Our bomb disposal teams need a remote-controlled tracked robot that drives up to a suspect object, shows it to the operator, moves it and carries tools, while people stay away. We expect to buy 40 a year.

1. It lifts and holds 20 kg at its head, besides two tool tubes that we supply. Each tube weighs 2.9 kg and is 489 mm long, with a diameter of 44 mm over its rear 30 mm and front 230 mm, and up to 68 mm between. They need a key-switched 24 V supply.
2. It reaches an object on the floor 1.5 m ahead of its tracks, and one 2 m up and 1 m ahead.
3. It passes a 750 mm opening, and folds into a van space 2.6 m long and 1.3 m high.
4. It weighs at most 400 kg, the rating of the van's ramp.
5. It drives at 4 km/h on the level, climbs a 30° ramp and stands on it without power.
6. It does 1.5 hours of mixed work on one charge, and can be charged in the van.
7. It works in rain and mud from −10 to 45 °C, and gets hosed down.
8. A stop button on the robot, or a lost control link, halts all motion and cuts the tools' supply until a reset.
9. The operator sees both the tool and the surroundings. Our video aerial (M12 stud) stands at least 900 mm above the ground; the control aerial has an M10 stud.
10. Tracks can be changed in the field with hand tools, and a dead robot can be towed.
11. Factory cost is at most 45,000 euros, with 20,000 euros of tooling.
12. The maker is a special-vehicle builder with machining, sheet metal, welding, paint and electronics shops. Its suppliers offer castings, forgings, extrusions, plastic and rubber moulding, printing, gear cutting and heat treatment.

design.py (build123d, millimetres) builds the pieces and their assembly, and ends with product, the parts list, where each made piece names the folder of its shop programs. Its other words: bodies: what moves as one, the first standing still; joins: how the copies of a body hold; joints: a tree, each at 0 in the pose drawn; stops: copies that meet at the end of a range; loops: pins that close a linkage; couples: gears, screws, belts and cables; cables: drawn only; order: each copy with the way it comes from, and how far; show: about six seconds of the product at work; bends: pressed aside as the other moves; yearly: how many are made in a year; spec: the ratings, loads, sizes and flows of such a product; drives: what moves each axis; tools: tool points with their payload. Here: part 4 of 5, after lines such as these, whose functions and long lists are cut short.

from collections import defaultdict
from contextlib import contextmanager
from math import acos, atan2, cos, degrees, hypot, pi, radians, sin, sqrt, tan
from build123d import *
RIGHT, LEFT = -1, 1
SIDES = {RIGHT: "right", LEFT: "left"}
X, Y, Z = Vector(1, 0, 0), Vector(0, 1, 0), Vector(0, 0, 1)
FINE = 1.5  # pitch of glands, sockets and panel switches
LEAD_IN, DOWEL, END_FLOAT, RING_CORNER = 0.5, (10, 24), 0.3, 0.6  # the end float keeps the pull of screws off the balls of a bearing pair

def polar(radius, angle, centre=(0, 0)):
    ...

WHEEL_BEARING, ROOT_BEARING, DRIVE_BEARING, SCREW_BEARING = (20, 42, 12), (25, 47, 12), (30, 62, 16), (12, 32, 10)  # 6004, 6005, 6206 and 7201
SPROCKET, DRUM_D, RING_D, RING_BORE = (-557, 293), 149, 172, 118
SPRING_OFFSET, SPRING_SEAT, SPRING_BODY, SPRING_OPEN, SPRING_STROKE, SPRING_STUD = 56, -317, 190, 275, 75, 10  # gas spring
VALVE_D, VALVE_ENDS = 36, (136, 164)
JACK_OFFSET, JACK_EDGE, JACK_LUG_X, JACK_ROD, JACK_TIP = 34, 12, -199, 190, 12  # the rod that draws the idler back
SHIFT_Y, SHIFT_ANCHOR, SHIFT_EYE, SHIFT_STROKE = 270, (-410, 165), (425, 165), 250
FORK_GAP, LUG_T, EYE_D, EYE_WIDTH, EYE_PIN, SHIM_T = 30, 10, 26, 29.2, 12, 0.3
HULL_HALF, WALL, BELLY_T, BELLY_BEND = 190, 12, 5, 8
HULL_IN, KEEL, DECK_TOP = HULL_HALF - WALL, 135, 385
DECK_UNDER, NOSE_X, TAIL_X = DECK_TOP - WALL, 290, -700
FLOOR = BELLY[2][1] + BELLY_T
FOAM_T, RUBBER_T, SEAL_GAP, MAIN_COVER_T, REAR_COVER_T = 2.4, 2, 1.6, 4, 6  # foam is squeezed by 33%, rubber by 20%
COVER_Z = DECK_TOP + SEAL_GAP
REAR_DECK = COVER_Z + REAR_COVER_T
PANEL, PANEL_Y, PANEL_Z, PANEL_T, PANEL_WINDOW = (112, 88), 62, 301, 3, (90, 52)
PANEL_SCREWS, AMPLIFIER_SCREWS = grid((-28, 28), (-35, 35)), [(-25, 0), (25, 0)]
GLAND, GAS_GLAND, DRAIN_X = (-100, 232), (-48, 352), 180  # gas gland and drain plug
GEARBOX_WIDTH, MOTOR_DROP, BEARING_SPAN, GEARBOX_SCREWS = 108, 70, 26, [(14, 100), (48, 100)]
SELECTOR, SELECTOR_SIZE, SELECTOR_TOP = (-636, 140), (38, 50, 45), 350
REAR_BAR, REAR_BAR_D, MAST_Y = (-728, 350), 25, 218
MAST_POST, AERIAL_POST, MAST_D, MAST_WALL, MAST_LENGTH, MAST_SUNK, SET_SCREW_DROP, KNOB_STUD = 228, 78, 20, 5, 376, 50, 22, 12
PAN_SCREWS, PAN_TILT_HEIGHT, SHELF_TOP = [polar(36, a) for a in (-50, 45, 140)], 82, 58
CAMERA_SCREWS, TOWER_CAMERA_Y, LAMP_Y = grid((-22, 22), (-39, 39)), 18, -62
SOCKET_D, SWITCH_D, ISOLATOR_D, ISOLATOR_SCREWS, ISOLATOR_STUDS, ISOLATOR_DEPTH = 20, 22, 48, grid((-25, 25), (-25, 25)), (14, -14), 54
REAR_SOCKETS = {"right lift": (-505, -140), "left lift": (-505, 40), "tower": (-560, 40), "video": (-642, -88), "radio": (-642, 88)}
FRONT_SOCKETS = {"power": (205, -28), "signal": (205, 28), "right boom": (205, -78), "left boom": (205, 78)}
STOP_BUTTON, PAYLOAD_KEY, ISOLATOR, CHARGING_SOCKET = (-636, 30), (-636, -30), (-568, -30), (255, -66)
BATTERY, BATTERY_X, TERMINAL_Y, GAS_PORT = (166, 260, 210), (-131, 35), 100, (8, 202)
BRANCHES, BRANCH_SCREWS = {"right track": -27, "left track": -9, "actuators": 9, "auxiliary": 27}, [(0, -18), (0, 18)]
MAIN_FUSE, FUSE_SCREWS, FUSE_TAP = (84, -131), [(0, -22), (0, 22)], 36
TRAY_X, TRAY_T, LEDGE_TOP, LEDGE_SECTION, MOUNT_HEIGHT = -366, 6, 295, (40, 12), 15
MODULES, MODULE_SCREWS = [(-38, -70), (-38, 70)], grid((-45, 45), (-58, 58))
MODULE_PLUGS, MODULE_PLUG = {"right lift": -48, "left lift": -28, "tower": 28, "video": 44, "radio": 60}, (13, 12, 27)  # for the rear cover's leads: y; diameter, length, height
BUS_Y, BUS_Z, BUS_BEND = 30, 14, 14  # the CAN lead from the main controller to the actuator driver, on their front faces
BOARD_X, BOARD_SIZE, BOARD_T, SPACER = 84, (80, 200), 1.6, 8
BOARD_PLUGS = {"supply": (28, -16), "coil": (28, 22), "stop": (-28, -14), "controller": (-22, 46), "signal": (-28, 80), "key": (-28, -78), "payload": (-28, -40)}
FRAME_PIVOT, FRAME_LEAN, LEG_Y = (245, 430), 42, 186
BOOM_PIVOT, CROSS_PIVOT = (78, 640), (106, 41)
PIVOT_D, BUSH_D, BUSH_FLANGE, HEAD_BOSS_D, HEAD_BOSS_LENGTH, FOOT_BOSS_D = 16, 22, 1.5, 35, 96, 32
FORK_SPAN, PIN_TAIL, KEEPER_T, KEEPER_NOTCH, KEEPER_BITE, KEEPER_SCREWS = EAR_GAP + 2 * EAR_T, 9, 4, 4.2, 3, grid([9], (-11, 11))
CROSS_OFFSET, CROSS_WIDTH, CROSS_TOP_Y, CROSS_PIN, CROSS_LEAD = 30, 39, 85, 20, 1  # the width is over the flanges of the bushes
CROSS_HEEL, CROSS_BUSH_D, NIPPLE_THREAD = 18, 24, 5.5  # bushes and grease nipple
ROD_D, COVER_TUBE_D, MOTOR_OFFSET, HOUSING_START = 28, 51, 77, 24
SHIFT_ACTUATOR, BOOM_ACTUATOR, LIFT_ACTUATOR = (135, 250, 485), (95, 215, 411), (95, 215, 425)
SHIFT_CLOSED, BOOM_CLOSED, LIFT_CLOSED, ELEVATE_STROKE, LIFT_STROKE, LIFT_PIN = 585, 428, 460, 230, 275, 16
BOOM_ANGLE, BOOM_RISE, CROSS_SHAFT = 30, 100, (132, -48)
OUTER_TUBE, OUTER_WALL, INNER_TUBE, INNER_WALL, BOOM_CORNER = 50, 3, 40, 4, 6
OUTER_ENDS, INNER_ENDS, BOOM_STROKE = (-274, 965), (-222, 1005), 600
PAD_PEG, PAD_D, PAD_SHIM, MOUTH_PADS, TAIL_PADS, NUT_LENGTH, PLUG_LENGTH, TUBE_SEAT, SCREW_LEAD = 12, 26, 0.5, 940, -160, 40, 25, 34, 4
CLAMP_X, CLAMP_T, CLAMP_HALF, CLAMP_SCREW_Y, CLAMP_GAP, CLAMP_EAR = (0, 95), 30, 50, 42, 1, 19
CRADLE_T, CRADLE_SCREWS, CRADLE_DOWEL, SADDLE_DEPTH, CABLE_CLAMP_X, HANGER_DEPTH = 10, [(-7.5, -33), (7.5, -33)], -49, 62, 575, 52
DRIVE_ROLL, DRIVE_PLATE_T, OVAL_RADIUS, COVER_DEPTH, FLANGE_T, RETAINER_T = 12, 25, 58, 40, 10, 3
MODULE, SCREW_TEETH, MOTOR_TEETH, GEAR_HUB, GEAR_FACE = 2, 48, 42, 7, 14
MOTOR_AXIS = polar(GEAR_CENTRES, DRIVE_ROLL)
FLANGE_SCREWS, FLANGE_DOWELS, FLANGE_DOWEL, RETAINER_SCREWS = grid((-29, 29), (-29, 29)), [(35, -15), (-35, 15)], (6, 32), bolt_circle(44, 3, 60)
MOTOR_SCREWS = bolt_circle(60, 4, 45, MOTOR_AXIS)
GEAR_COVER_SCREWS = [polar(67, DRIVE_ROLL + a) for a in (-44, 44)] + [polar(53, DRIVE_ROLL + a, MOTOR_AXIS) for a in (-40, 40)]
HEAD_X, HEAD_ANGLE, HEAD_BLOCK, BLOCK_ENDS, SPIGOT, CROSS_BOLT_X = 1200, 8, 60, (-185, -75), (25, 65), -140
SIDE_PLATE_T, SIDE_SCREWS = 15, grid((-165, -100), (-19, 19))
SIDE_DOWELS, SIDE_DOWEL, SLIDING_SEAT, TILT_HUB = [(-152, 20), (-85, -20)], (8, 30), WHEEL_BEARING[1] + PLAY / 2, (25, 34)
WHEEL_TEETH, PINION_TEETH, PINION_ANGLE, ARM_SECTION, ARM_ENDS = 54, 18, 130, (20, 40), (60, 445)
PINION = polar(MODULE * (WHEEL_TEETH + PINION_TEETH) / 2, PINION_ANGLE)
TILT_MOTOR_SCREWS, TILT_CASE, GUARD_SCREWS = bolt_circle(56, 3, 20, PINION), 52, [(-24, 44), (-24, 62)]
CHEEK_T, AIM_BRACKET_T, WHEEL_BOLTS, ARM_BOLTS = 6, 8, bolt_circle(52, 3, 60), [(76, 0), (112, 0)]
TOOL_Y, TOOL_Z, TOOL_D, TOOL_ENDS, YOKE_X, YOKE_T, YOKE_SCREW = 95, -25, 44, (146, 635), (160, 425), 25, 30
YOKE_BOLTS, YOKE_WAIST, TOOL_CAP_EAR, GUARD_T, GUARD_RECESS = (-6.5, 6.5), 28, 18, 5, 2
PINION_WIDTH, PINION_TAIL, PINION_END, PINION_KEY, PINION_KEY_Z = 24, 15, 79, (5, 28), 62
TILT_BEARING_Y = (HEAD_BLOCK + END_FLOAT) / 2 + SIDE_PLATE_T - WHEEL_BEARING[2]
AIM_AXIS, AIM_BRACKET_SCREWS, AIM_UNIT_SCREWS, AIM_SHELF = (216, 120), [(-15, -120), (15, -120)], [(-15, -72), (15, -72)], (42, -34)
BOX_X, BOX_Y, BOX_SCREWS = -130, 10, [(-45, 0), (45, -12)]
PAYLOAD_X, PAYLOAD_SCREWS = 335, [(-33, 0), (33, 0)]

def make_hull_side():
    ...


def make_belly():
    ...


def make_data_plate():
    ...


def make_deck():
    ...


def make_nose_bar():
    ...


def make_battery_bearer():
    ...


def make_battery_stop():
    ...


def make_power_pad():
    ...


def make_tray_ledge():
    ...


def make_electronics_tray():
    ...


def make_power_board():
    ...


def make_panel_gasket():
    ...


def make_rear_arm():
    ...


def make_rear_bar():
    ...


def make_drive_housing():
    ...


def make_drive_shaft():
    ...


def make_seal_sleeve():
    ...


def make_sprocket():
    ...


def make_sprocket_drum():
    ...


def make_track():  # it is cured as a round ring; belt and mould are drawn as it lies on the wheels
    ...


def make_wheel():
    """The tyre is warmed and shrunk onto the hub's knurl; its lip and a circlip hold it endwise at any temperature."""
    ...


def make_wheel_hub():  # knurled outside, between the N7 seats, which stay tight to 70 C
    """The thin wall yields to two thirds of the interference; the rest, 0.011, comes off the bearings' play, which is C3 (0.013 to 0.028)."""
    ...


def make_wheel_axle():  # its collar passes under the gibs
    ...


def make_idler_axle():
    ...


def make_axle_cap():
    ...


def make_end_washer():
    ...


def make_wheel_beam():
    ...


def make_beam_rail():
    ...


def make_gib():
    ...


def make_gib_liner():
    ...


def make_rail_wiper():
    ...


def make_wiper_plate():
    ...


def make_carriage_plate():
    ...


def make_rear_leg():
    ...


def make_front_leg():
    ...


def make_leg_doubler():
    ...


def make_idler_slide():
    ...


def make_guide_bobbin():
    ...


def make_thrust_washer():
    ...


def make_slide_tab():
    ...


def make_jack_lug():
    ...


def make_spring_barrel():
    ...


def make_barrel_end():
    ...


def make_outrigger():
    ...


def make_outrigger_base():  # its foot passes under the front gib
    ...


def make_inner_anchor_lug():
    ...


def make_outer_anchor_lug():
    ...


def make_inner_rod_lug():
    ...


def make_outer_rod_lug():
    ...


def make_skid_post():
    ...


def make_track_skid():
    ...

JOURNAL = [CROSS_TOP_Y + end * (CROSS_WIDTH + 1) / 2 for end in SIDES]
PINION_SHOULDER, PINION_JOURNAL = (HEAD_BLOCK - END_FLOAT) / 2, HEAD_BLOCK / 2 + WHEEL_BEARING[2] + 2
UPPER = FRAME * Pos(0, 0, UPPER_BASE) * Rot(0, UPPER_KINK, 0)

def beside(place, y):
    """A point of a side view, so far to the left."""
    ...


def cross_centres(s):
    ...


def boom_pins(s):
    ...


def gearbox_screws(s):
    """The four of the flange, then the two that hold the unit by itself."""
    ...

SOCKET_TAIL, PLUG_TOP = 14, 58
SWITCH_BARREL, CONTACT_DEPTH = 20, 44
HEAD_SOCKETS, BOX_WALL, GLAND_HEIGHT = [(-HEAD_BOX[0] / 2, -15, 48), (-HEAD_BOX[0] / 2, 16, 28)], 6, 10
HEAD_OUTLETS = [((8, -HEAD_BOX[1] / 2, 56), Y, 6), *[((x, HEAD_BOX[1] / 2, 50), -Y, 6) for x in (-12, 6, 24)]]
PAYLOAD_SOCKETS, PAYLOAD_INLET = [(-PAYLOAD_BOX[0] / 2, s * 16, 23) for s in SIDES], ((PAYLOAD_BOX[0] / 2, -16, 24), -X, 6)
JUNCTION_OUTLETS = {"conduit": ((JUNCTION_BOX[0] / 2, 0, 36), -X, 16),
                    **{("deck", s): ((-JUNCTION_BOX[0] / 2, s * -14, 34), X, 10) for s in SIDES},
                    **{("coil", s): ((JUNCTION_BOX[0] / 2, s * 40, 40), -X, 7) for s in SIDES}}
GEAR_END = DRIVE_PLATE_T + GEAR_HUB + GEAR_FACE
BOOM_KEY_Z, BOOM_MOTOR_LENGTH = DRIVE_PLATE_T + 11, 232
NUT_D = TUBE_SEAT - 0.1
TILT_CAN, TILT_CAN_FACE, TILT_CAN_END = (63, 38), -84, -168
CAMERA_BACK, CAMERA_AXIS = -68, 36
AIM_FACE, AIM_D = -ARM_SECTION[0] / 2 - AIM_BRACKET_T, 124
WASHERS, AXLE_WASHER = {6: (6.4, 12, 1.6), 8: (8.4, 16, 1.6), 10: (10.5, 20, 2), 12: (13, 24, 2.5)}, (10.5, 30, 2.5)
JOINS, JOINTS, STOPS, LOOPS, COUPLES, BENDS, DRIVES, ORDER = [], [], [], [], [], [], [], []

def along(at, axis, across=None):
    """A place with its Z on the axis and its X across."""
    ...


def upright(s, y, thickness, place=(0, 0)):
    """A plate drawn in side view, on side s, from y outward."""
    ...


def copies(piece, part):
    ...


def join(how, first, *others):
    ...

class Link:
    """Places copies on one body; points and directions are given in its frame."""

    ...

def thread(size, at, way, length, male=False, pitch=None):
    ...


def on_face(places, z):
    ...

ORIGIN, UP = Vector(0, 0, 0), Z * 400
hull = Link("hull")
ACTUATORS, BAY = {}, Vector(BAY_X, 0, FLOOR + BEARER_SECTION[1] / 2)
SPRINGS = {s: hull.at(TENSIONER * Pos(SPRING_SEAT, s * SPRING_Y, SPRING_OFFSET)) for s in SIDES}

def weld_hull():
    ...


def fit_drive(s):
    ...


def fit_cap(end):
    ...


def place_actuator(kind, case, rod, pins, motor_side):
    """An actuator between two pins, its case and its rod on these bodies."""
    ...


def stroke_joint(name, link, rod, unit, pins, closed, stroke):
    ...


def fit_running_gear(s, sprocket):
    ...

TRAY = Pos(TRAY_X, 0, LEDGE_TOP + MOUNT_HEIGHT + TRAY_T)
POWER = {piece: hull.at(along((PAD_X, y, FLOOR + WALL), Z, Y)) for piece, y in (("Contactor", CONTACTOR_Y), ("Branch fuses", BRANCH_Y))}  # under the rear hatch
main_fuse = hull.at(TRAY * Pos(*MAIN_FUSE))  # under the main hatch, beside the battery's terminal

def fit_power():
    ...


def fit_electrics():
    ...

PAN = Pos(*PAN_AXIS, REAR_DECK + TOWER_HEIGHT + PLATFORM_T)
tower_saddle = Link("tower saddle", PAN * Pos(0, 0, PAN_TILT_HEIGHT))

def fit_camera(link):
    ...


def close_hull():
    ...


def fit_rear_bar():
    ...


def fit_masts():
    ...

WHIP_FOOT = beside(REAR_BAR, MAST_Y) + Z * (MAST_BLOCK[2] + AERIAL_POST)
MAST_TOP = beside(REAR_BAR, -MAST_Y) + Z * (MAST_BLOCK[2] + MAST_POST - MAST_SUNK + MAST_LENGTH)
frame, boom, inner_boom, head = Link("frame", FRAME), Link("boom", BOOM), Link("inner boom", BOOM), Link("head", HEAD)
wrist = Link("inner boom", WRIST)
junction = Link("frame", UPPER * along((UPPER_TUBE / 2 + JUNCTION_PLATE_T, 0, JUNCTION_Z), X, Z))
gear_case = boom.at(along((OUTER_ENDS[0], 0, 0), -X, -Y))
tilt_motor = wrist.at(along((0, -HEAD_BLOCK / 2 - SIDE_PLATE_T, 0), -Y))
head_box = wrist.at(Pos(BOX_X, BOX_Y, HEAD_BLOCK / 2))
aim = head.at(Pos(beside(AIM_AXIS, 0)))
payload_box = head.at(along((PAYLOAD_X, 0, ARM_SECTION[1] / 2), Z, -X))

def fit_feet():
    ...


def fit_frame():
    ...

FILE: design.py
def fit_pad(seat, tube, *moves):
    seat.put("Pad shim", Location(), *moves)
    join("press", seat.put("Wear pad", Pos(0, 0, PAD_SHIM), *moves), tube)


def build_telescope():
    outer, inner = boom.at(Rot(45, 0, 0)), inner_boom.at(Rot(45, 0, 0))
    screw = gear_case.at(Rot(0, 0, DRIVE_ROLL), "lead screw")
    rotor = gear_case.at(Pos(*MOTOR_AXIS) * Rot(0, 0, DRIVE_ROLL + 180 / MOTOR_TEETH), "boom motor shaft")
    faces = (Y, Z, -Y, -Z)
    tube = outer.put("Outer boom", Location())
    flange = join("weld", gear_case.put("Boom flange", Pos(0, 0, -FLANGE_T), Z * 30), tube)
    for way in faces:
        fit_pad(outer.at(along(X * MOUTH_PADS + way * (OUTER_TUBE / 2 - OUTER_WALL), -way)), tube, Z * 4, X * 60)
    with inner.group("inner boom", -X * 1400):
        slider = inner.put("Inner boom", Location())
        join("weld", wrist.put("Head spigot", along(X * BLOCK_ENDS[0], X, Z), X * 50), slider)
        for way in faces:
            fit_pad(inner.at(along(X * TAIL_PADS + way * INNER_TUBE / 2, way)), slider, Z * 20)
        middle = X * (INNER_ENDS[0] + NUT_LENGTH / 2)
        lead = [screw.place("Lead screw"), inner.place("Lead nut", Pos(middle))]
        inner.bring(lead, -X * 700)
        for way in faces:
            inner.screws("Countersunk", 4, 8, [middle + way * INNER_TUBE / 2], way)
    join("glue", outer.put("Boom wiper", along(X * OUTER_ENDS[1], X), X * 130), tube)
    with gear_case.group("boom drive", Z * 300):
        plate = gear_case.put("Drive plate", Location())
        motor = [gear_case.place("Boom motor", Pos(*MOTOR_AXIS)), rotor.place("Boom motor shaft")]
        gear_case.bring(motor, -Z * 80)
        gear_case.screws("Cap", 5, 35, on_face(MOTOR_SCREWS, DRIVE_PLATE_T), Z)
    gear_case.dowels(FLANGE_DOWEL, on_face(FLANGE_DOWELS, FLANGE_DOWEL[1] - FLANGE_T), Z, flange)
    gear_case.screws("Button", 8, 35, on_face(FLANGE_SCREWS, DRIVE_PLATE_T), Z)
    # The pair stands back to back, and takes the screw's thrust both ways
    for k in (2, 1):
        rings = gear_case.bearing(7201, screw.body, "boom", Pos(0, 0, DRIVE_PLATE_T - k * SCREW_BEARING[2]), Z * 70)
        join("press", rings[1], plate)
    gear_case.put("Bearing retainer", Pos(0, 0, DRIVE_PLATE_T), Z * 50)
    gear_case.screws("Button", 4, 10, on_face(RETAINER_SCREWS, DRIVE_PLATE_T + RETAINER_T), Z)
    gears = []
    for shaft, piece in ((screw, "Screw gear"), (rotor, "Motor gear")):
        shaft.key(SCREW_BEARING[0], 4, 16, BOOM_KEY_Z)
        gears.append(shaft.put(piece, Pos(0, 0, DRIVE_PLATE_T), Z * 50))
        shaft.nut(10, (0, 0, GEAR_END), Z)
    gear_case.put("Gear cover", Pos(0, 0, DRIVE_PLATE_T), Z * 60)
    gear_case.screws("Cap", 4, 35, on_face(GEAR_COVER_SCREWS, 0), -Z)
    inner_boom.joint("extend", "slide", "boom", ORIGIN, X, [0, BOOM_STROKE])
    screw.joint("lead screw", "hinge", "boom", ORIGIN, Z)
    rotor.joint("boom motor", "hinge", "boom", ORIGIN, Z)
    STOPS.extend({"joint": "extend", "at": end, "between": lead} for end in (0, BOOM_STROKE))
    COUPLES.append({"follows": "lead screw", "drive": "extend", "ratio": 360 / SCREW_LEAD, "between": lead, "unit": True})
    COUPLES.append({"follows": "boom motor", "drive": "lead screw", "ratio": -SCREW_TEETH / MOTOR_TEETH, "between": gears[::-1]})
    # 2.5 N m at 515 rpm, 42:48 and a 4 mm lead at 35%; the self-locking screw is listed as a brake
    DRIVES.append({"joint": "extend", "by": motor, "rated": 1500, "peak": 3000, "speed": 30, "brake": True})


def clamp_on_boom(x, lower):
    place = along((x, 0, 0), X)
    below, above = boom.put(lower, place, -Z * 60), boom.put("Clamp cap", place, Z * 60)
    boom.screws("Cap", 8, 35, [(x, s * CLAMP_SCREW_Y, CLAMP_EAR) for s in SIDES], Z)
    join("clamp", "Outer boom-1", below, above)


def fit_cross_block(cross, move):
    with cross.group(cross.body, move):
        block = cross.put("Cross block", Location())
        for way in (Y, -Y):
            join("press", cross.put("Cross bush", along(way * (CROSS_WIDTH / 2 - BUSH_FLANGE), way), way * 30), block)
        cross.put("Grease nipple", along(X * (FORK_GAP / 2 + LUG_T), X), X * 20)


def pin_eye(cross):
    cross.pin(EYE_PIN, FORK_GAP + 2 * LUG_T, (FORK_GAP / 2 + LUG_T, 0, CROSS_OFFSET), X, nut=True)


def fit_boom():
    boom.joint("elevate", "hinge", "frame", (0, 0, -BOOM_RISE), -Y, [-40 - BOOM_ANGLE, 70 - BOOM_ANGLE])
    with boom.group("boom", Z * 150):
        build_telescope()
        for x in CLAMP_X:
            clamp_on_boom(x, "Clamp saddle")
        clamp_on_boom(CABLE_CLAMP_X, "Cable hanger")
        boom.put("Eye bolt", along((CABLE_CLAMP_X, 0, -HANGER_DEPTH), -Z), -Z * 30)
        for s in SIDES:
            boom.put("Cradle plate", upright(s, CLAMP_HALF, CRADLE_T), Y * s * 120)
            for k, x in enumerate(CLAMP_X, 1):
                boom.dowels(DOWEL, [(x, s * (CLAMP_HALF + CRADLE_T), CRADLE_DOWEL)], Y * s, f"Clamp saddle-{k}")
            boom.screws("Button", 8, 25, [(x + dx, s * (CLAMP_HALF + CRADLE_T), z) for x in CLAMP_X for dx, z in CRADLE_SCREWS], Y * s)
            if s == RIGHT:
                boom.put("Cross shaft", along(beside(CROSS_SHAFT, 0), Y), Y * 150)
    boom.pin(PIVOT_D, 2 * (CLAMP_HALF + CRADLE_T), (0, -CLAMP_HALF - CRADLE_T, -BOOM_RISE), -Y, nut=True)
    for s, side in SIDES.items():
        out, centres, pins = Y * s, cross_centres(s), boom_pins(s)
        way = (pins[0] - centres[0]).normalized()
        front = Y.cross(way)
        lower, upper = Link(f"{side} lower cross", along(centres[0], way, front)), Link(f"{side} upper cross", along(centres[1], -way, front))
        rod = f"{side} boom rod"
        case, unit = place_actuator("Boom", f"{side} boom case", rod, pins, front.cross(pins[1] - pins[0]) * s)
        ACTUATORS["boom", s] = case
        with hull.group(f"{side} boom actuator", front * 150):
            case.bring(unit)
            fit_cross_block(lower, -Z * 50)
            pin_eye(lower)
        frame.at(along(beside(CROSS_PIVOT, s * (LEG_Y - FORK_SPAN / 2)), out, -X)).kept_pin("Cross pin", CROSS_PIN)
        fit_cross_block(upper, Y * -s * 60)
        end = boom.at(along(beside(CROSS_SHAFT, s * JOURNAL[1]), out))
        end.put("Axle washer", Location(), Z * 30)
        end.screws("Button", 10, 20, [Z * AXLE_WASHER[2]], Z)
        pin_eye(upper)
        lower.joint(f"{side} boom swing", "hinge", "frame", ORIGIN, Y, [-7, 2])
        Link(case.body).joint(f"{side} boom splay", "hinge", lower.body, pins[0], front, [-4, 4])
        stroke_joint(f"{side} boom stroke", case, rod, unit, pins, BOOM_CLOSED, ELEVATE_STROKE)
        Link(upper.body).joint(f"{side} rod splay", "hinge", rod, pins[1], front, [-4, 4])
        LOOPS.extend({"between": [upper.body, "boom"], "at": centres[1] + Y * edge * CROSS_WIDTH / 2, "axis": Y} for edge in SIDES)
    # Two actuators of 8 kN on a lever of 78 to 139 mm: the rated torque asks 5.8 kN of each on the shortest, and on longer ones the controller cuts their current.
    DRIVES.append({"joint": "elevate", "by": unit, "rated": 900, "peak": 1250, "speed": 5, "brake": True})


def fit_head():
    half, arm = HEAD_BLOCK / 2, ARM_SECTION[0] / 2
    mesh = PINION_ANGLE + 180 + 180 / PINION_TEETH + (PINION_ANGLE - HEAD_ANGLE) * WHEEL_TEETH / PINION_TEETH
    pinion = wrist.at(along(beside(PINION, 0), -Y) * Rot(0, 0, mesh), "tilt pinion")
    with wrist.group("head", X * 120):
        block = wrist.put("Head block", Location())
        for s in SIDES:
            wrist.dowels(SIDE_DOWEL, [beside(place, s * (half + SIDE_PLATE_T)) for place in SIDE_DOWELS], Y * s, block)
        with wrist.group("tilt drive", -Y * 120):
            wrist.put("Right head plate", upright(RIGHT, half, SIDE_PLATE_T))
            with pinion.group("tilt pinion", -Z * 60):
                gears = [pinion.put("Tilt pinion", Location())]
                for way in (Z, -Z):
                    inner, _ = pinion.bearing(6004, pinion.body, "inner boom", along(way * PINION_SHOULDER, way), way * 60)
                    join("press", inner, gears[0])
                pinion.key(PINION_TAIL, *PINION_KEY, PINION_KEY_Z)
            motor = [tilt_motor.place("Tilt gear case"), pinion.place("Tilt motor shaft")]
            tilt_motor.bring([*motor, tilt_motor.place("Tilt motor")], Z * 80)
            tilt_motor.screws("Button", 6, 25, on_face(TILT_MOTOR_SCREWS, -SIDE_PLATE_T), -Z)
        wrist.put("Left head plate", upright(LEFT, half, SIDE_PLATE_T), Y * 40)
        for s in SIDES:
            wrist.screws("Button", 8, 30, [beside(place, s * (half + SIDE_PLATE_T)) for place in SIDE_SCREWS], Y * s)
        with wrist.group("tool arm", beside(polar(120, PINION_ANGLE + 180), 0)):
            gears.append(head.put("Tilt wheel", along(ORIGIN, -Y)))
            for s in SIDES:
                head.put("Head cheek", upright(s, arm, CHEEK_T), Y * s * 30)
            head.put("Tool arm", Location(), X * 100)
            head.screws("Cap", 8, 45, [beside(place, -arm - CHEEK_T) for place in WHEEL_BOLTS + ARM_BOLTS], -Y)
            for place in WHEEL_BOLTS + ARM_BOLTS:
                head.nut(8, beside(place, arm + CHEEK_T), Y)
        head.put("Tilt shaft", along(ORIGIN, Y), Y * 110)
        for s in SIDES:
            end = head.at(along(ORIGIN, Y * s))
            end.put("Tilt spacer", Pos(0, 0, TILT_HUB[1] / 2), Z * 100)
            end.bearing(6004, "head", "inner boom", Pos(0, 0, TILT_BEARING_Y), Z * 100)
            fit_cap(end.at(Pos(0, 0, TILT_BEARING_Y + WHEEL_BEARING[2])))
        tilt_motor.put("Gear guard", Pos(0, 0, TILT_CASE), Z * 40)
        tilt_motor.screws("Button", 5, 12, on_face(GUARD_SCREWS, TILT_CASE + GUARD_T), Z)
        head_box.put("Head box", Location(), Z * 90)
        head_box.screws("Cap", 5, 12, on_face(BOX_SCREWS, 4), Z)
        for place in HEAD_SOCKETS:
            head_box.connector(place, -X)
    wrist.screws("Cap", 8, 55, [(CROSS_BOLT_X, 0, -half)], -Z)
    head.joint("head tilt", "hinge", "inner boom", ORIGIN, -Y, [-90 - HEAD_ANGLE, 90 - HEAD_ANGLE])
    pinion.joint("tilt pinion", "hinge", "inner boom", ORIGIN, Z)
    COUPLES.append({"follows": "tilt pinion", "drive": "head tilt", "ratio": -WHEEL_TEETH / PINION_TEETH, "between": gears})
    # 35 N m at 5 rpm from a 600:1 gearmotor, then 18:54; its self-locking worm is listed as a brake
    DRIVES.append({"joint": "head tilt", "by": motor, "rated": 100, "peak": 160, "speed": 10, "brake": True})


def fit_payload():
    aim.put("Camera bracket", upright(RIGHT, ARM_SECTION[0] / 2, AIM_BRACKET_T), -Y * 40)
    aim.screws("Button", 6, 20, [beside(place, AIM_FACE) for place in AIM_BRACKET_SCREWS], -Y)
    shelf = aim.at(Location(), "aim camera")
    aim.bring(unit := [aim.place("Aim housing"), shelf.place("Aim shelf")], Z * 100)
    aim.screws("Button", 6, 20, [beside(place, AIM_FACE + AIM_BRACKET_T) for place in AIM_UNIT_SCREWS], Y)
    fit_camera(shelf.at(Pos(0, *AIM_SHELF)))
    shelf.joint("aim tilt", "hinge", "head", ORIGIN, -Y, [-60, 60])
    DRIVES.append({"joint": "aim tilt", "by": unit, "rated": 3, "peak": 6, "speed": 30, "brake": True})
    payload_box.put("Payload box", Location(), Z * 60)
    payload_box.screws("Cap", 5, 12, on_face(PAYLOAD_SCREWS, 4), Z)
    payload_box.bring([payload_box.place("Payload socket", along(place, -X)) for place in PAYLOAD_SOCKETS], -X * 30)
    yokes = []
    for x in YOKE_X:
        yokes.append(head.put("Tool yoke", along((x, 0, TOOL_Z), X), -Z * 30))
        head.screws("Cap", 6, 40, [(x + dx, 0, -ARM_SECTION[1] / 2 - YOKE_WAIST) for dx in YOKE_BOLTS], -Z)
    for s in SIDES:
        tool = head.put("Tool dummy", along((0, s * TOOL_Y, TOOL_Z), X), Z * 40, Y * s * 100)
        for x, yoke in zip(YOKE_X, yokes):
            join("clamp", tool, yoke, head.put("Tool cap", along((x, s * TOOL_Y, TOOL_Z), X), Z * 40))
            head.screws("Cap", 6, 30, [(x, s * TOOL_Y + dy, TOOL_Z + TOOL_CAP_EAR) for dy in (-YOKE_SCREW, YOKE_SCREW)], Z)


weld_hull()
fit_rear_bar()
for hand in SIDES:
    fit_running_gear(hand, fit_drive(hand))
fit_power()
fit_electrics()
fit_feet()
close_hull()
fit_masts()
fit_frame()
fit_boom()
fit_head()
fit_payload()

# ---------------------------------------------------------------- wiring
# Rails; both poles are insulated from the hull, so that one chafed lead makes no short
#   24 V battery, 250 A on 35 mm2: two 12 V 75 Ah blocks in series, then the main fuse and the keyed isolator.
#   24 V drive, 240 A at most: on 35 mm2 from the contactor to the fuse block's bus bar. Three 16 mm2 branches leave it, each through its 80 A fuse:
#     to both traction controllers (peak torque asks 73 A) and to the actuator driver (all its motors at rated load ask 63 A).
#   24 V auxiliary, 6 A: from the isolator through a 10 A fuse to the power board, fused again there for converters, stop loop, lamp, camera servos and payload.
#   Charging, 15 A: from the capped socket on the front deck to the 20 A tap of the main fuse's holder. Hoses lead the batteries' gas out of the hull.
#   12 V, 2 A and 5 V, 1 A: converters on the power board, for controller, radio and cameras, and for the watchdog.
# Loads
#   Actuator driver: its commands come from the main controller, and the axes' positions go back, on the CAN lead between their keyed front plugs.
#   Track motors, their brakes and speed sensors: the traction controller of that side, by one motor lead and one brake lead each.
#   Shift actuators with their potentiometers: driver channels 1 and 2, through the glands in the hull's sides. Each gas spring's valve lies across its shift motor.
#   Lift actuators with their potentiometers: channels 3 and 4, through two sockets on the rear deck.
#   Boom actuators with their potentiometers: channels 5 and 6, each through its own socket on the front deck, on 2.5 mm2.
#   Boom motor and encoder: channel 7, on 1.5 mm2 through the front power socket and the junction box.
#   Tilt motor and encoder: channel 8, on 0.75 mm2 the same way, and on through the first coiled cable and the head box.
#   Gear selectors with their position switches: channels 9 and 10.
#   Head camera and its servo: main controller, front signal socket, junction box, second coiled cable and head box.
#   Payload sockets, 24 V 1 A: payload key, the power board's two-pole payload relay, the main controller's two relays, then the camera's way to the payload box.
#   Tower camera, servos and lamp: main controller and power board, through the tower socket.
#   Camera servos, 24 V 1 A in all: through the servo relay on the power board.
#   Stop button and watchdog: in series with the coils of the contactor, the payload relay and the servo relay. Either drops the drive rail, the payload and the servos until a reset, and the brakes close.
#   Shift and boom switches: wired to the driver's enable inputs. The hull moves forward only while both shift switches or the boom's contact are closed,
#     and the boom extends only while both shift switches are closed. The driver's other enables are bridged.
# Every lead to the rear cover hangs in a service loop: wired up, the cover is lifted 250 mm clear of the deck, for the isolator's studs and the fuses
# Leads with several cores are drawn as one; lugs, terminal boots and cable ties are left out
CABLES = []
RED, RUBBER = "#a02018 plastic", "black rubber"


def cable(diameter, *runs, finish=RUBBER, ends=(None, None)):
    """runs: a link, then points in its frame; ends: the ways in which the cable leaves and arrives."""
    stations = [(link.body, link.point(point)) for link, *points in runs for point in points]
    legs = [(b - a).normalized() for (_, a), (_, b) in zip(stations, stations[1:])]
    ways = [runs[0][0].way(ends[0]) if ends[0] else legs[0], *((a + b).normalized() for a, b in zip(legs, legs[1:])), runs[-1][0].way(ends[1]) if ends[1] else legs[-1]]
    CABLES.append({"d": diameter, "finish": finish, "through": [[body, point, way] for (body, point), way in zip(stations, ways)]})


def coil(path, turns, phase, share, radius=25):
    """Points of a helix round a path that is given in side view; the first share of them goes with one link, the rest with the next."""
    core, steps = Edge.make_spline([beside(place, 0) for place in path]), 6 * turns
    spokes = [polar(radius, phase + 60 * k) for k in range(steps + 1)]
    points = [core.position_at(k / steps) + Y * u + core.tangent_at(k / steps).cross(Y) * v for k, (u, v) in enumerate(spokes)]
    return points[:round(share * steps)], points[round(share * steps):]


def side_way(s, z):
    """Forward through the gap between the batteries and the hull's side."""
    return (-230, s * 118, z), (-200, s * 143, z), (-165, s * 146, z), (70, s * 146, z), (100, s * 146, z)


TERMINAL_Z, AMPLIFIER_X, LOW_STUD, HIGH_STUD = FLOOR + BATTERY[2] + 10, NOSE_X + SEAL_GAP - 103, PANEL_Z - 11, PANEL_Z + 11
MODULE_REAR, MODULE_FRONT, MODULE_Z = TRAY_X + MODULES[0][0] - 55, TRAY_X + MODULES[0][0] + 55, TRAY.position.Z + 20
PLUGS = {name: (TRAY * Pos(BOARD_X + x, y, SPACER + BOARD_T)).position for name, (x, y) in BOARD_PLUGS.items()}


def from_driver(s, y, z):
    """Over the board to one side, and down behind the batteries."""
    x = MODULE_FRONT - y
    right, left = [(-250, y, 352), (-228, y - 4, 325)], [(x, y + 30, 376), (x, 25, 376), (-250, y + 140, 356), (-228, y + 148, 325)]
    return (MODULE_FRONT, y, MODULE_Z + 10), (-320, y, 354), *(left if s == LEFT else right), (-224, s * 136, z + 4), (-195, s * 158, z), (-165, s * 162, z)


def wire_supply():
    rear, front = BATTERY_X
    fuse_in, fuse_out = (main_fuse.point(x, 0, 34) for x in (31, -31))
    always, keyed = (Vector(ISOLATOR[0] + x, ISOLATOR[1], REAR_DECK - ISOLATOR_DEPTH) for x in ISOLATOR_STUDS)
    live, switched = (POWER["Contactor"].point(x, 0, 74) for x in (-16, 16))
    feed, branch = ({name: POWER["Branch fuses"].point(x, y, 40) for name, y in BRANCHES.items()} for x in (-22, 22))
    inlet, minus = Vector(*CHARGING_SOCKET, DECK_TOP - SOCKET_TAIL), (front - 9, -TERMINAL_Y, TERMINAL_Z)
    cable(11, (hull, (rear + 9, TERMINAL_Y, TERMINAL_Z), (front - 9, TERMINAL_Y, TERMINAL_Z)), finish=RED)
    cable(11, (hull, (rear - 9, -TERMINAL_Y, TERMINAL_Z), (-205, -120, TERMINAL_Z - 2), fuse_in), finish=RED, ends=(-X, -X))
    cable(11, (hull, fuse_out, (-360, -143, 355), (-445, -140, 362), (-505, -110, 363), (-598, -109, 375), (-646, -91, 301), (-594, -43, 270), always), finish=RED, ends=(-X, Z))
    cable(11, (hull, keyed, (-569, 3, 279), (-454, 55, 265), (-415, 1, 295), (-472, -55, 296), live), finish=RED, ends=(-Z, -Z))
    cable(11, (hull, switched + X * 6 - Z * 5, (-411, -42, 232), (-380, 3, 208), (-419, 43, 188), feed["right track"] + Vector(3, 3, -4)), finish=RED, ends=(X, (-X - Y).normalized()))
    cable(8, (hull, branch["actuators"], (-519, 47, 274), (-508, 5, 318), (MODULE_REAR, -38, MODULE_Z - 10)), finish=RED, ends=(Z, X))
    cable(7, (hull, live - X * 6 - Z * 5, (-566, -39, 222), (-577, -7, 204), feed["auxiliary"] - X * 4.5 - Z * 4), finish=RED, ends=(-X, X))
    cable(5, (hull, main_fuse.point(0, 0, FUSE_TAP), (-270, -126, 373), (-199, -86, 368), (59, -81, 379), (137, -79, 369), (184, -58, 350), (230, -62, 342), inlet - X * 4),
          finish=RED, ends=(Z, Z))
    cable(5, (hull, (front + 9, -TERMINAL_Y, TERMINAL_Z), (112, -127, 361), (179, -58, 343), (240, -62, 338), inlet + X * 4), ends=(X, Z))
    cable(4, (hull, branch["auxiliary"], (-520, 62, 250), (-470, 58, 292), (-370, 20, 298), (-255, -32, 292), (-223, -40, 319), (-229, -33, 353), (-248, -19, 353), PLUGS["supply"]),
          finish=RED, ends=(Z, -Z))
    cable(8, (hull, minus, (-60, -72, TERMINAL_Z), (-200, -62, TERMINAL_Z), (-305, -54, 358), (MODULE_FRONT, -54, MODULE_Z + 4)), ends=(-X, -X))
    cable(4, (hull, minus, (-50, -55, TERMINAL_Z), (-215, -46, TERMINAL_Z), PLUGS["supply"] + Vector(0, -8, 22), PLUGS["supply"] - Y * 5), ends=(-X, -Z))
    under_tray = {RIGHT: [(-464, 44, 236), (-333, -30, 264), (-262, -71, 305)], LEFT: [(-478, 52, 244), (-340, 36, 268), (-255, 58, 283)]}
    for s, x in zip(SIDES, BATTERY_X):
        cable(8, (hull, branch[f"{SIDES[s]} track"], *under_tray[s], *side_way(s, 283), (145, s * 108, 286), (AMPLIFIER_X, s * (PANEL_Y + 28), LOW_STUD)), finish=RED, ends=(Z, X))
        cable(8, (hull, (front + 9, -TERMINAL_Y, TERMINAL_Z), (112, -62 + 8 * s, TERMINAL_Z), (150, -36 + 10 * s, 340), (165, s * 28, 316),
                  (AMPLIFIER_X, s * (PANEL_Y - 28), HIGH_STUD)), ends=(X, X))
        cable(7, (hull, (x, s * (BATTERY[1] / 2 + GAS_PORT[0]), FLOOR + GAS_PORT[1]), (x - s * 22, s * 156, GAS_GLAND[1]), (GAS_GLAND[0] + s * 22, s * 152, GAS_GLAND[1]),
                  *(beside(GAS_GLAND, s * y) for y in (HULL_IN - 8, HULL_IN, HULL_HALF + 25))), finish="clear", ends=(Y * s, Y * s))  # gas hose


SERVICE_LOOPS = {"right lift": [(-492, -126, 344), (-493, -74, 332), (-543, -48, 306), (-556, -8, 301), (-548, 12, 328), (-526, -11, 362)],
                 "left lift": [(-525, 51, 341), (-588, 64, 327), (-626, 25, 316), (-588, -14, 328), (-520, -8, 353)],
                 "tower": [(-567, 49, 350), (-630, 61, 315), (-628, 11, 281), (-568, 14, 287), (-531, 41, 339)],
                 "video": [(-662, -73, 341), (-668, 0, 333), (-665, 70, 350), (-600, 74, 369), (-538, 84, 371), (-507, 53, 346)],
                 "radio": [(-625, 95, 337), (-582, 132, 373), (-561, 164, 372), (-480, 157, 352), (-519, 72, 348)],
                 "stop": [(-470, 8, 336), (-547, 3, 332), (-583, 56, 281), (-576, 17, 233), (-616, -7, 273), (-636, 29, 305)],
                 "key": [(-473, -2, 356), (-549, -2, 324), (-595, 24, 303), (-566, -10, 238), (-608, -30, 242), (-638, -30, 300)]}


def wire_hull():
    contacts = COVER_Z - CONTACT_DEPTH
    cable(5, (hull, PLUGS["coil"], (-250, 31, 356), (-233, 40, 352), (-227, 40, 318), (-260, 22, 250), (-400, -20, 200)), (POWER["Contactor"], (0, -23, 40)), ends=(Z, Y))
    cable(5, (hull, PLUGS["stop"], (-318, -11, 345), (-350, 6, 352), *SERVICE_LOOPS["stop"], (*STOP_BUTTON, contacts)), ends=(Z, Z))
    cable(4, (hull, PLUGS["key"], (-312, -83, 356), (-324, -76, 368), (-339, -40, 367), (-352, -8, 360), *SERVICE_LOOPS["key"], (*PAYLOAD_KEY, contacts)), ends=(Z, Z))
    cable(4, (hull, PLUGS["payload"], (-305, -30, 352), (-305, 0, 358), (-322, 26, 350), (MODULE_FRONT, 28, MODULE_Z + 8)), ends=(Z, -X))
    for name, diameter, rise in (("controller", 6, 14), ("signal", 4, 8)):
        cable(diameter, (hull, PLUGS[name], PLUGS[name] + Vector(-10, 0, 19), (MODULE_FRONT, PLUGS[name].Y, MODULE_Z + rise)), ends=(Z, -X))
    bend = [polar(BUS_BEND, angle, (MODULE_FRONT + MODULE_PLUG[1], BUS_Y - BUS_BEND)) for angle in (90, 60, 30, 0)]
    cable(4, (hull, *on_face(bend + [(x, -y) for x, y in bend[::-1]], TRAY.position.Z + BUS_Z)), ends=(X, -X))
    for s, name in ((RIGHT, "power"), (LEFT, "signal")):
        cable(11, (hull, (-300, s * 74, 243), (-255, s * 78, 255), *side_way(s, 260), (135, s * 115, 264), (150, s * 75, 278), (AMPLIFIER_X, s * PANEL_Y, LOW_STUD)), ends=(X, X))
        cable(6, (hull, (SPROCKET[0] + 311, s * 132, SPROCKET[1] - MOTOR_DROP), *side_way(s, 205)[1:], (135, s * 105, 225), (152, s * 48, 268),
                  (AMPLIFIER_X, s * (PANEL_Y - 28), LOW_STUD)), ends=(X, X))
        cable(5, (hull, (MODULE_FRONT, 108 + 6 * s, MODULE_Z), (-300, 108 + 6 * s, 358), (-226, s * 95, 378), (-185, s * 158, 366), (-140, s * 168, 325), (100, s * 146, 318),
                  (145, s * 108, 315), (AMPLIFIER_X, s * (PANEL_Y + 28), HIGH_STUD)), ends=(X, X))
        x, y = FRONT_SOCKETS[name]
        cable(10, (hull, (-380, s * 122, MODULE_Z), (-345, s * 154, MODULE_Z), (-300, s * 160, MODULE_Z), (-240, s * 160, MODULE_Z), (50, s * 160, MODULE_Z), (100, s * 158, 340),
                   (150, s * 110, 338), (185, y + s * 18, 338), (x, y, DECK_TOP - SOCKET_TAIL)), ends=(Y * s, Z))
        x, y = FRONT_SOCKETS[f"{SIDES[s]} boom"]
        cable(8, (hull, *from_driver(s, -84 + 19 * s, 298), (70, s * 164, 298), (105, s * 164, 300), (170, s * 135, 322), (200, y + s * 14, 340), (x, y, DECK_TOP - SOCKET_TAIL)), ends=(X, Z))
        cable(6, (hull, *from_driver(s, -82 + 9 * s, 240), (GLAND[0] - 24, s * 144, 234), *(beside(GLAND, s * y) for y in (HULL_IN - 8, HULL_IN, HULL_HALF + 26, HULL_HALF + 34)),
                  (GLAND[0] - 14, s * (SHIFT_Y - 12), 238)), (ACTUATORS["shift", s], (MOTOR_OFFSET, 0, SHIFT_ACTUATOR[1])), ends=(X, -Z))
    right, left = ((SELECTOR[0], s * (SELECTOR[1] - SELECTOR_SIZE[1] / 2), 318) for s in SIDES)
    cable(5, (hull, right, (-630, -73, 292), (-592, -64, 268), (-528, -66, 305), (-491, -68, 323), (MODULE_REAR, -84, MODULE_Z - 8)), ends=(Y, X))
    cable(5, (hull, left, (-633, 77, 290), (-591, 61, 261), (-527, 62, 295), (-485, 20, 321), (-448, 2, 326), (-440, -18, MODULE_Z - 8)), ends=(-Y, -Y))
    for name, y in MODULE_PLUGS.items():
        cable(5 if name in ("video", "radio") else 7, (hull, (*REAR_SOCKETS[name], REAR_DECK - SOCKET_TAIL), *SERVICE_LOOPS[name],
                                                       (MODULE_REAR - MODULE_PLUG[1], y, TRAY.position.Z + MODULE_PLUG[2])), ends=(-Z, X))


def gland(name):
    """The way out of the junction box through one of its glands."""
    at, inward, _ = JUNCTION_OUTLETS[name]
    return [Vector(at) + inward * depth for depth in (BOX_WALL, 0, -GLAND_HEIGHT - 4)]


def wire_outside():
    plugs = {name: Vector(*place, REAR_DECK + PLUG_TOP) for name, place in REAR_SOCKETS.items()}
    upper, body = Link("frame", UPPER), Link("tower body", PAN)
    for s, name in ((RIGHT, "power"), (LEFT, "signal")):
        lift, start = LIFT_ACTUATOR[1], plugs[f"{SIDES[s]} lift"]
        cable(7, (hull, start, start + Vector(22, s * 30, 32), (-440, s * 186, 492)),
              (ACTUATORS["lift", s], (70, s * 52, 150), (MOTOR_OFFSET, s * 36, lift + 40), (MOTOR_OFFSET, 0, lift)), ends=(Z, -Z))
        x, y = FRONT_SOCKETS[f"{SIDES[s]} boom"]
        cable(8, (hull, (x, y, DECK_TOP + PLUG_TOP)), (frame, (22, y, 115), (-10, y, 160), (40, y, 205), (52, y, 275), (85, y, 312)),
              (ACTUATORS["boom", s], (MOTOR_OFFSET, 0, BOOM_ACTUATOR[1])), ends=(Z, -Z))
        lead = COVER_TUBE_D / 2 + 4
        cable(4, (ACTUATORS["shift", s], (lead, 0, SHIFT_ACTUATOR[0]), (lead, 0, SHIFT_ACTUATOR[2] - 50), (lead, 0, SHIFT_ACTUATOR[2] - 25)),
              (SPRINGS[s], (45, s * 40, 26), (127, s * 14, 40), (VALVE_ENDS[1] - 5, 0, VALVE_D / 2)), ends=(Z, -Z))
        x, y = FRONT_SOCKETS[name]
        cable(10, (hull, (x, y, DECK_TOP + PLUG_TOP)), (frame, (14, y, 110), (-48, y, 170), (-50, y, 240), (0, y, 278), (48, y * 0.6, 310)),
              (junction, *gland(("deck", s))[::-1]), ends=(Z, X))
    cable(16, (gear_case, (*MOTOR_AXIS, -BOOM_MOTOR_LENGTH)), (boom, (-14, -98, -16), (-52, -98, -58)), (upper, (-128, -80, 292), (-110, -45, 225), (-45, -5, 182), (30, 0, 180)),
          (junction, *gland("conduit")[::-1]), ends=(-Z, -X))
    for s, socket in zip(SIDES, HEAD_SOCKETS):
        rising = coil([(80, 865), (215, 975), (289, 1105), (312, 1205)], 8, 90 * s, 0.22)
        hanging = coil([(412, 1240), (432, 1160), (478, 1130), (528, 1190), (560, 1335)], 9, 90 * s, 0.5)
        eye = [(CABLE_CLAMP_X + dx, s * 4, -HANGER_DEPTH - 18) for dx in (-12, 12)]
        cable(7, (junction, *gland(("coil", s))), (Link("frame"), *rising[0]), (Link("boom"), *rising[1]), (boom, *eye), (Link("boom"), *hanging[0]), (Link("inner boom"), *hanging[1]),
              (inner_boom, (850 - 6 * s, -48, -25), (905 - 6 * s, -32, 52 - 6 * s)), (head_box, Vector(socket) - X * PLUG_TOP), ends=(X, X))
    motor, camera, servo, payload = ((head_box, Vector(HEAD_SOCKETS[k > 0]) + X * SOCKET_TAIL, Vector(at) + inward * (BOX_WALL + 4), at, Vector(at) - inward * (GLAND_HEIGHT + 4))
                                     for k, (at, inward, _) in enumerate(HEAD_OUTLETS))
    cable(6, motor, (wrist, (-138, -64, 110), (-180, -72, 108), (-200, -78, 82)), (tilt_motor, (TILT_CAN_END - 5, *TILT_CAN)), ends=(X, X))
    cable(6, camera, (wrist, (-110, 98, 76), (-52, 98, 50), (-22, 92, 0)), (head, (30, 90, -30), (68, 80, 15), (86, 68, 80)),
          (Link("aim camera", aim.frame), (CAMERA_BACK, AIM_SHELF[0], 0)), ends=(X, X))
    cable(6, servo, (wrist, (-98, 88, 78), (-44, 84, 56), (-12, 78, 10)), (head, (30, 78, -18), (64, 68, 20), (104, 54, 56), (120, -8, 102)),
          (aim, (-AIM_D / 2 - GLAND_HEIGHT, -30, 0)), ends=(X, X))
    inlet = Vector(PAYLOAD_INLET[0])
    cable(6, payload, (wrist, (-84, 76, 80), (-36, 70, 60), (-4, 66, 18)), (head, (28, 64, -6), (58, 57, 14), (102, 52, 24), (142, 14, 28), (190, 0, 25), (245, 0, 25)),
          (payload_box, inlet + X * (GLAND_HEIGHT + 4), inlet, inlet - X * (BOX_WALL + 4), Vector(PAYLOAD_SOCKETS[0]) + X * SOCKET_TAIL), ends=(X, -X))
    cable(3, (payload_box, *(Vector(place) + X * SOCKET_TAIL for place in PAYLOAD_SOCKETS)), ends=(X, -X))
    # The pan unit's lead is a loop of 500, which goes round the pan body at both ends of its range
    slack = plugs["tower"] + Vector(-30, 0, 70)
    cable(6, (hull, plugs["tower"], slack, (-662, 76, 590), (-724, 130, 648), (-703, 196, 676)), (body, (-100, -6, 62), (-36, 0, 50)), ends=(Z, X))
    # The tower camera's lead is a loop of 260: over the whole tilt it stays off the pan body, and bends on more than four diameters
    cable(6, (body, (-35, 25, 42), (-88, 25, 47), (-131, 23, 73)),
          (tower_saddle, (-145, 20, 39), (-117, TOWER_CAMERA_Y, 81), (CAMERA_BACK, TOWER_CAMERA_Y, SHELF_TOP + CAMERA_AXIS)), ends=(-X, X))
    cable(5, (tower_saddle, (CAMERA_BACK, 0, SHELF_TOP + 20), (-92, -30, SHELF_TOP + 26), (-35, LAMP_Y, SHELF_TOP + CAMERA_AXIS)), ends=(-X, X))
    cable(5, (hull, plugs["video"], (-676, -150, 530), (REAR_BAR[0] + 18, 18 - MAST_Y, 660), (REAR_BAR[0] + 14, 14 - MAST_Y, 700), MAST_TOP + Vector(10, 10, -200), MAST_TOP + Vector(12, 12, 0)), ends=(Z, Z))
    cable(5, (hull, plugs["radio"], (-660, 150, 530), WHIP_FOOT + Vector(12, 0, 8)), ends=(Z, -X))


wire_supply()
wire_hull()
wire_outside()


# ---------------------------------------------------------------- list of pieces
SHEET, BAR, STEEL, STAINLESS, ACETAL, BRONZE = "aluminium 5052-H32", "aluminium 6061-T6", "structural steel S355", "stainless steel 304", "acetal (POM)", "phosphor bronze"
GREEN, BLACK, GREY, CREAM, ANODISED = "#2c3a22 paint", "#17181b paint", "#a9adb0 paint", "#dcdcd0 paint", "#1d1e21 anodised"
MADE = {
    (SHEET, GREEN): ["Hull side", "Belly", "Deck", "Power pad", "Main cover", "Rear cover", "Socket guard", "Tower platform", "Tower cover"],
    (BAR, GREEN): ["Nose bar", "Battery bearer", "Battery stop", "Tray ledge", "Skid post", "Camera tower"],
    (SHEET, "aluminium"): ["Electronics tray", "Battery strap", "Data plate"],
    (SHEET, "#55544f paint"): ["Gear guard"],
    (BAR, "aluminium"): ["Strap pillar", "Tilt spacer"],
    (BAR, CREAM): ["Mast"],
    (BAR, ANODISED): ["Drive housing", "Sprocket drum", "Wheel hub", "Mast block", "Mast post", "Aerial post", "Drive plate", "Gear cover", "Clamp saddle", "Clamp cap",
                      "Cable hanger", "Head block", "Right head plate", "Left head plate", "Head cheek", "Tool arm", "Tool yoke", "Tool cap", "Camera bracket", "Gib"],
    (BAR, "#2b2c2e hard anodised"): ["Beam rail"],
    ("aluminium 7075-T6", ANODISED): ["Sprocket", "Wheel beam"],
    (STEEL, BLACK): ["Rear arm", "Rear bar", "Rear leg", "Carriage plate", "Slide tab", "Spring barrel", "Barrel end", "Jack lug", "Outrigger", "Outrigger base",
                     "Inner anchor lug", "Outer anchor lug", "Inner rod lug", "Outer rod lug", "Lower leg", "Hoop shoulder", "Hoop cross tube", "Upper leg", "Frame cap",
                     "Frame ear", "Head boss", "Foot boss", "Tie bar", "Anchor bar", "Anchor cheek", "Anchor sole", "Foot sole", "Foot ear", "Junction plate",
                     "Reel bracket", "Outer boom", "Inner boom", "Boom flange", "Head spigot", "Cradle plate"],
    (STEEL, GREEN): ["Front leg"],
    (STEEL, "#b5a468 paint"): ["Leg doubler", "Cross bracket"],
    ("steel C45", "yellow zinc steel"): ["Cross block"],
    ("case-hardening steel 16MnCr5", "blackened steel"): ["Screw gear", "Motor gear", "Tilt pinion"],
    ("alloy steel 42CrMo4", "blackened steel"): ["Drive shaft", "Tilt wheel"],
    ("alloy steel 42CrMo4", "zinc steel"): ["Wheel axle", "Idler axle", "Frame pin"],
    ("stainless steel 420", "stainless steel"): ["Cross shaft", "Cross pin"],
    ("alloy steel 42CrMo4", BLACK): ["Idler slide"],
    (STAINLESS, "stainless steel"): ["Nose panel", "Panel handle", "End washer", "Bearing retainer", "Wiper plate", "Pin keeper", "Pad shim"],
    ("stainless steel 303", "stainless steel"): ["Axle cap", "Seal sleeve", "Tilt shaft", "Guide bobbin"],
    (BRONZE, "bronze"): ["Pivot bush", "Cross bush"],
    (ACETAL, "#38383a plastic"): ["Wheel", "Track skid", "Wear pad", "Reel"],
    ("PTFE", "white plastic"): ["Gib liner", "Thrust washer"],
    ("rubber NR", "#3d3d3f rubber"): ["Track"],
    ("rubber EPDM", "black rubber"): ["Panel gasket", "Drag washer", "Boom wiper", "Rail wiper"],
    ("foam", "black rubber"): ["Main gasket", "Rear gasket", "Battery pad", "Battery liner"],  # closed-cell EPDM
    ("FR4", "green"): ["Power board"],
}


def unit(name, *parts):
    """The parts of one bought unit, each as (piece, finish, grams, its threads)."""
    return {piece: {"bought": name, "finish": finish, "grams": grams, **({"threads": threads} if threads else {})} for piece, finish, grams, *threads in parts}


def threads(size, places, z, way, length):
    return [thread(size, at, way, length) for at in on_face(places, z)]


BOUGHT = {
    **unit("linear actuator 24 V 200 W, 4.5 kN, stroke 250, closed 585, with load brake, limit switches, potentiometer and a two-pole switch that opens below 100 of stroke",
           ("Shift actuator", BLACK, 5200), ("Shift actuator rod", "stainless steel", 1200)),
    **unit("linear actuator 24 V 200 W, 4.5 kN, stroke 275, closed 460, 16 mm eyes, with load brake, limit switches and potentiometer",
           ("Lift actuator", BLACK, 4800), ("Lift actuator rod", "stainless steel", 1100)),
    **unit("linear actuator 24 V 250 W, 8 kN at 12 mm/s, stroke 230, closed 428, with load brake, limit switches and potentiometer",
           ("Boom actuator", BLACK, 5000), ("Boom actuator rod", "stainless steel", 1100)),
    **{piece: entry for s, side in SIDES.items() for piece, entry in unit(
        f"{side}-hand right-angle gear motor 24 V 700 W, two-speed gearbox 20:1 and 75:1 with electric selector and hand neutral, 5 N m brake and speed sensor",
        (f"{side.title()} gearmotor", GREY, 12800, *threads(8, gearbox_screws(s), -WALL, -Z, 20)), (f"{side.title()} gearmotor output", "steel", 1900)).items()},
    **unit("planetary gear motor 24 V 150 W, 6:1, with encoder, limit switches and a contact that closes at the inner end",
           ("Boom motor", BLACK, 3200, *threads(5, [(x - MOTOR_AXIS[0], y - MOTOR_AXIS[1]) for x, y in MOTOR_SCREWS], 0, -Z, 13)),
           ("Boom motor shaft", "steel", 200, thread(10, (0, 0, GEAR_END - LEAD_IN), Z, 14.5, male=True))),
    **unit("lead screw Tr20x4 with machined ends, stop collars and round bronze nut",
           ("Lead screw", "steel", 1650, thread(10, (0, 0, GEAR_END - LEAD_IN), Z, 14.5, male=True)),
           ("Lead nut", "bronze", 240, *[thread(4, way * NUT_D / 2, -way, 5.5) for way in (Y, Z, -Y, -Z)])),
    **unit("worm gear motor 24 V 60 W, 600:1, with hollow keyed output and multi-turn absolute encoder",
           ("Tilt gear case", "#8d9094 paint", 750, *threads(6, TILT_MOTOR_SCREWS, 0, Z, 13), *threads(5, GUARD_SCREWS, TILT_CASE, -Z, 11)),
           ("Tilt motor", "#b9b596 paint", 900), ("Tilt motor shaft", "steel", 150)),
    **unit("pan and tilt servo unit 24 V 15 W, worm driven",
           ("Pan base", GREY, 400, *threads(6, PAN_SCREWS, 0, Z, 13)), ("Pan body", GREY, 1500),
           ("Tilt saddle", GREY, 400, *threads(5, [(x, y + TOWER_CAMERA_Y) for x, y in CAMERA_SCREWS], SHELF_TOP, -Z, 8))),
    **unit("camera tilt servo unit 24 V 8 W, worm driven",
           ("Aim housing", BLACK, 600, *[thread(6, beside(place, AIM_FACE), -Y, 12) for place in AIM_UNIT_SCREWS]),
           ("Aim shelf", BLACK, 220, *threads(5, [(x, y + AIM_SHELF[0]) for x, y in CAMERA_SCREWS], AIM_SHELF[1], -Z, 8))),
    **unit("sealed colour zoom camera with microphone 12 V 4 W", ("Camera", BLACK, 600)),
    **unit("sealed LED spot lamp 24 V 10 W", ("Lamp", BLACK, 180, thread(6, ORIGIN, Z, 13)), ("Lamp glass", "white plastic", 15)),
    **unit("inert tool tube, outline and mass only", ("Tool dummy", "#45433f paint", 2900)),
    **unit("sealed lead-acid battery 12 V 75 Ah with central gas port and flame arrester", ("Battery", "#3a3c40 plastic", 24000)),
    **unit("traction motor controller 24 V 80 A with fuse and brake output", ("Traction controller", "aluminium", 650, *threads(6, AMPLIFIER_SCREWS, 0, -Z, 12))),
    **unit("ten-channel reversing motor driver 24 V, 15 A a channel, 80 A in all, with CAN input and a hard-wired enable for each direction", ("Actuator driver", "aluminium", 800)),
    **unit("vehicle controller with radio, CAN port, video switch, two relays and inclinometer 12 V", ("Main controller", "aluminium", 550)),
    **unit("main contactor 24 V 250 A, sealed", ("Contactor", "black plastic", 430)),
    **unit("250 A fuse in holder, with a tap fused at 20 A", ("Main fuse", "black plastic", 125)),
    **unit("latching emergency stop head, M22", ("Stop button", "#c0281e plastic", 40, thread(SWITCH_D, -Z * 4, -Z, SWITCH_BARREL - 4, True, FINE))),
    **unit("key-operated head, M22", ("Payload key", "chrome", 60, thread(SWITCH_D, -Z * 4, -Z, SWITCH_BARREL - 4, True, FINE))),
    **unit("switch contact block 24 V 6 A with M22 back nut", ("Contact block", "black plastic", 30, thread(SWITCH_D, ORIGIN, -Z, SWITCH_BARREL - 2, pitch=FINE))),
    **unit("keyed battery isolator switch 250 A, flanged, with two M10 studs", ("Isolator", "#8a1c18 plastic", 280)),
    **unit("keyed circular bulkhead connector M20, socket and plug",
           ("Socket", "#5d5c40 paint", 30, thread(SOCKET_D, ORIGIN, -Z, SOCKET_TAIL, True, FINE)), ("Plug", "#3c3d30 paint", 45)),
    **unit("sealed die-cast terminal box 130 x 82 x 62 with glands", ("Junction box", BLACK, 650)),
    **unit("sealed die-cast terminal box 76 x 76 x 72", ("Head box", BLACK, 380, *[thread(SOCKET_D, at, X, BOX_WALL, pitch=FINE) for at in HEAD_SOCKETS])),
    **unit("sealed die-cast terminal box 68 x 50 x 46", ("Payload box", BLACK, 190, *[thread(SOCKET_D, at, X, BOX_WALL, pitch=FINE) for at in PAYLOAD_SOCKETS])),
    **unit("keyed two-pole socket with screw cap, M20", ("Payload socket", "#3c3d30 paint", 45, thread(SOCKET_D, ORIGIN, -Z, SOCKET_TAIL, True, FINE))),
    **unit("video aerial in radome, M12 stud", ("Video aerial", "#dcdcd0 plastic", 300, thread(12, ORIGIN, -Z, 24, True))),
    **unit("whip aerial with ground plane, M10 stud", ("Whip aerial", BLACK, 160, thread(10, ORIGIN, -Z, 16, True))),
    **unit("anti-vibration mount 18 x 15, M5 stud and M5 nut", ("Rubber mount", "black rubber", 10, thread(5, ORIGIN, -Z, 10, True), thread(5, Z * MOUNT_HEIGHT, -Z, 8))),
    **unit("hexagon spacer M3 x 8, male and female", ("Board spacer", "brass", 2, thread(3, ORIGIN, -Z, 6, True), thread(3, Z * SPACER, -Z, 6))),
    **unit("double-lip shaft seal 38 x 52 x 7, NBR", ("Shaft seal", "black rubber", 12)),
    **unit("braided pull line, 4 mm x 15 m", ("Reel line", "#4b4d32 fabric", 200)),
    **unit("ISO 7093 large washer M10", ("Axle washer", "stainless steel", 12)),
    **unit("DIN 580 eye bolt M8", ("Eye bolt", "stainless steel", 50, thread(8, ORIGIN, -Z, 13, True))),
    **unit("locking gas spring 14/28, 1500 N, stroke 75, open 275, M10 studs, with 24 V solenoid release, flush hand release and 7 kN relief valve",
           ("Gas spring", BLACK, 520, thread(10, ORIGIN, -Z, SPRING_STUD, True)), ("Gas spring rod", "chrome", 150, thread(10, ORIGIN, Z, SPRING_STUD, True))),
    **unit("four-way fuse block: three 80 A fuses on a 250 A bus bar, and a separate 10 A fuse", ("Branch fuses", "black plastic", 190)),
    **unit("two-pole charging socket 24 V 20 A with screw cap, M20", ("Charging socket", "#5d5c40 paint", 50, thread(SOCKET_D, ORIGIN, -Z, SOCKET_TAIL, True, FINE))),
    **unit("vent with gauze and deep-skirted hood, 10 cm2 free", ("Breather", BLACK, 90)),
    **unit("sealing blanking plug M20 x 1.5", ("Blanking plug", "black plastic", 5, thread(SOCKET_D, ORIGIN, -Z, 8, True, FINE))),
    **unit("clamp knob 50 with stud M8 x 12", ("Clamp knob", "black plastic", 45, thread(8, ORIGIN, -Z, KNOB_STUD, True))),
    **unit("sealed yoke track roller NATR12, 12 x 32 x 15", ("Roller race", "steel", 22), ("Guide roller", "steel", 48)),
    **unit("DIN 71412 A grease nipple M6", ("Grease nipple", "stainless steel", 3, thread(6, ORIGIN, -Z, NIPPLE_THREAD, True))),
    **unit("DIN 988 shim ring 12 x 18 x 0.3", ("Eye shim", "stainless steel", 0.4)),
    "Track cord": {"bought": "rubberised aramid cord fabric 88 x 2, 400 N/mm, wound endless", "material": "fabric", "finish": "#b59a3c fabric", "grams": 580},
    "Circlip": {"bought": "DIN 472 internal circlip 55 x 2", "material": "stainless spring steel 301", "finish": "stainless steel", "flexible": True},
    "Stud": {"bought": "ROD M8x30"},
    "Jack rod": {"bought": f"ROD M8x{JACK_ROD}", "finish": "zinc steel"},
    "Gland": {"bought": "GLAND M16"},
}

if __name__ == "__main__":
    assembly = Compound(children=[
        *copies("Belly", make_belly()),  # Belly
        *copies("Data plate", make_data_plate()),  # Data plate
        *copies("Battery bearer", make_battery_bearer()),  # Battery bearer
        *copies("Power pad", make_power_pad()),  # Power pad
        *copies("Battery stop", make_battery_stop()),  # Battery stop
        *copies("Hull side", make_hull_side()),  # Hull side
        *copies("Tray ledge", make_tray_ledge()),  # Tray ledge
        *copies("Skid post", make_skid_post()),  # Skid post
        *copies("Nose bar", make_nose_bar()),  # Nose bar
        *copies("Deck", make_deck()),  # Deck
        *copies("Rear bar", make_rear_bar()),  # Rear bar
        *copies("Rear arm", make_rear_arm()),  # Rear arm
        *copies("Drive housing", make_drive_housing()),  # Drive housing
        *copies("Drive shaft", make_drive_shaft()),  # Drive shaft
        *copies("Seal sleeve", make_seal_sleeve()),  # Seal sleeve
        *copies("Sprocket", make_sprocket()),  # Sprocket
        *copies("Sprocket drum", make_sprocket_drum()),  # Sprocket drum
        *copies("End washer", make_end_washer()),  # End washer
        *copies("Rear leg", make_rear_leg()),  # Rear leg
        *copies("Carriage plate", make_carriage_plate()),  # Carriage plate
        *copies("Outrigger", make_outrigger()),  # Outrigger
        *copies("Inner anchor lug", make_inner_anchor_lug()),  # Inner anchor lug
        *copies("Outer anchor lug", make_outer_anchor_lug()),  # Outer anchor lug
        *copies("Front leg", make_front_leg()),  # Front leg
        *copies("Barrel end", make_barrel_end()),  # Barrel end
        *copies("Spring barrel", make_spring_barrel()),  # Spring barrel
        *copies("Jack lug", make_jack_lug()),  # Jack lug
        *copies("Idler slide", make_idler_slide()),  # Idler slide
        *copies("Slide tab", make_slide_tab()),  # Slide tab
        *copies("Wheel", make_wheel()),  # Wheel
        *copies("Wheel hub", make_wheel_hub()),  # Wheel hub
        *copies("Idler axle", make_idler_axle()),  # Idler axle
        *copies("Axle cap", make_axle_cap()),  # Axle cap
        *copies("Guide bobbin", make_guide_bobbin()),  # Guide bobbin
        *copies("Thrust washer", make_thrust_washer()),  # Thrust washer
        *copies("Leg doubler", make_leg_doubler()),  # Leg doubler
        *copies("Wheel beam", make_wheel_beam()),  # Wheel beam
        *copies("Beam rail", make_beam_rail()),  # Beam rail
        *copies("Outrigger base", make_outrigger_base()),  # Outrigger base

        *copies("Inner rod lug", make_inner_rod_lug()),  # Inner rod lug
        *copies("Outer rod lug", make_outer_rod_lug()),  # Outer rod lug
        *copies("Wheel axle", make_wheel_axle()),  # Wheel axle
        *copies("Gib", make_gib()),  # Gib
        *copies("Gib liner", make_gib_liner()),  # Gib liner
        *copies("Rail wiper", make_rail_wiper()),  # Rail wiper
        *copies("Wiper plate", make_wiper_plate()),  # Wiper plate
        *copies("Track skid", make_track_skid()),  # Track skid
        *copies("Track", make_track()),  # Track
        *copies("Electronics tray", make_electronics_tray()),  # Electronics tray
        *copies("Power board", make_power_board()),  # Power board
        *copies("Panel gasket", make_panel_gasket()),  # Panel gasket
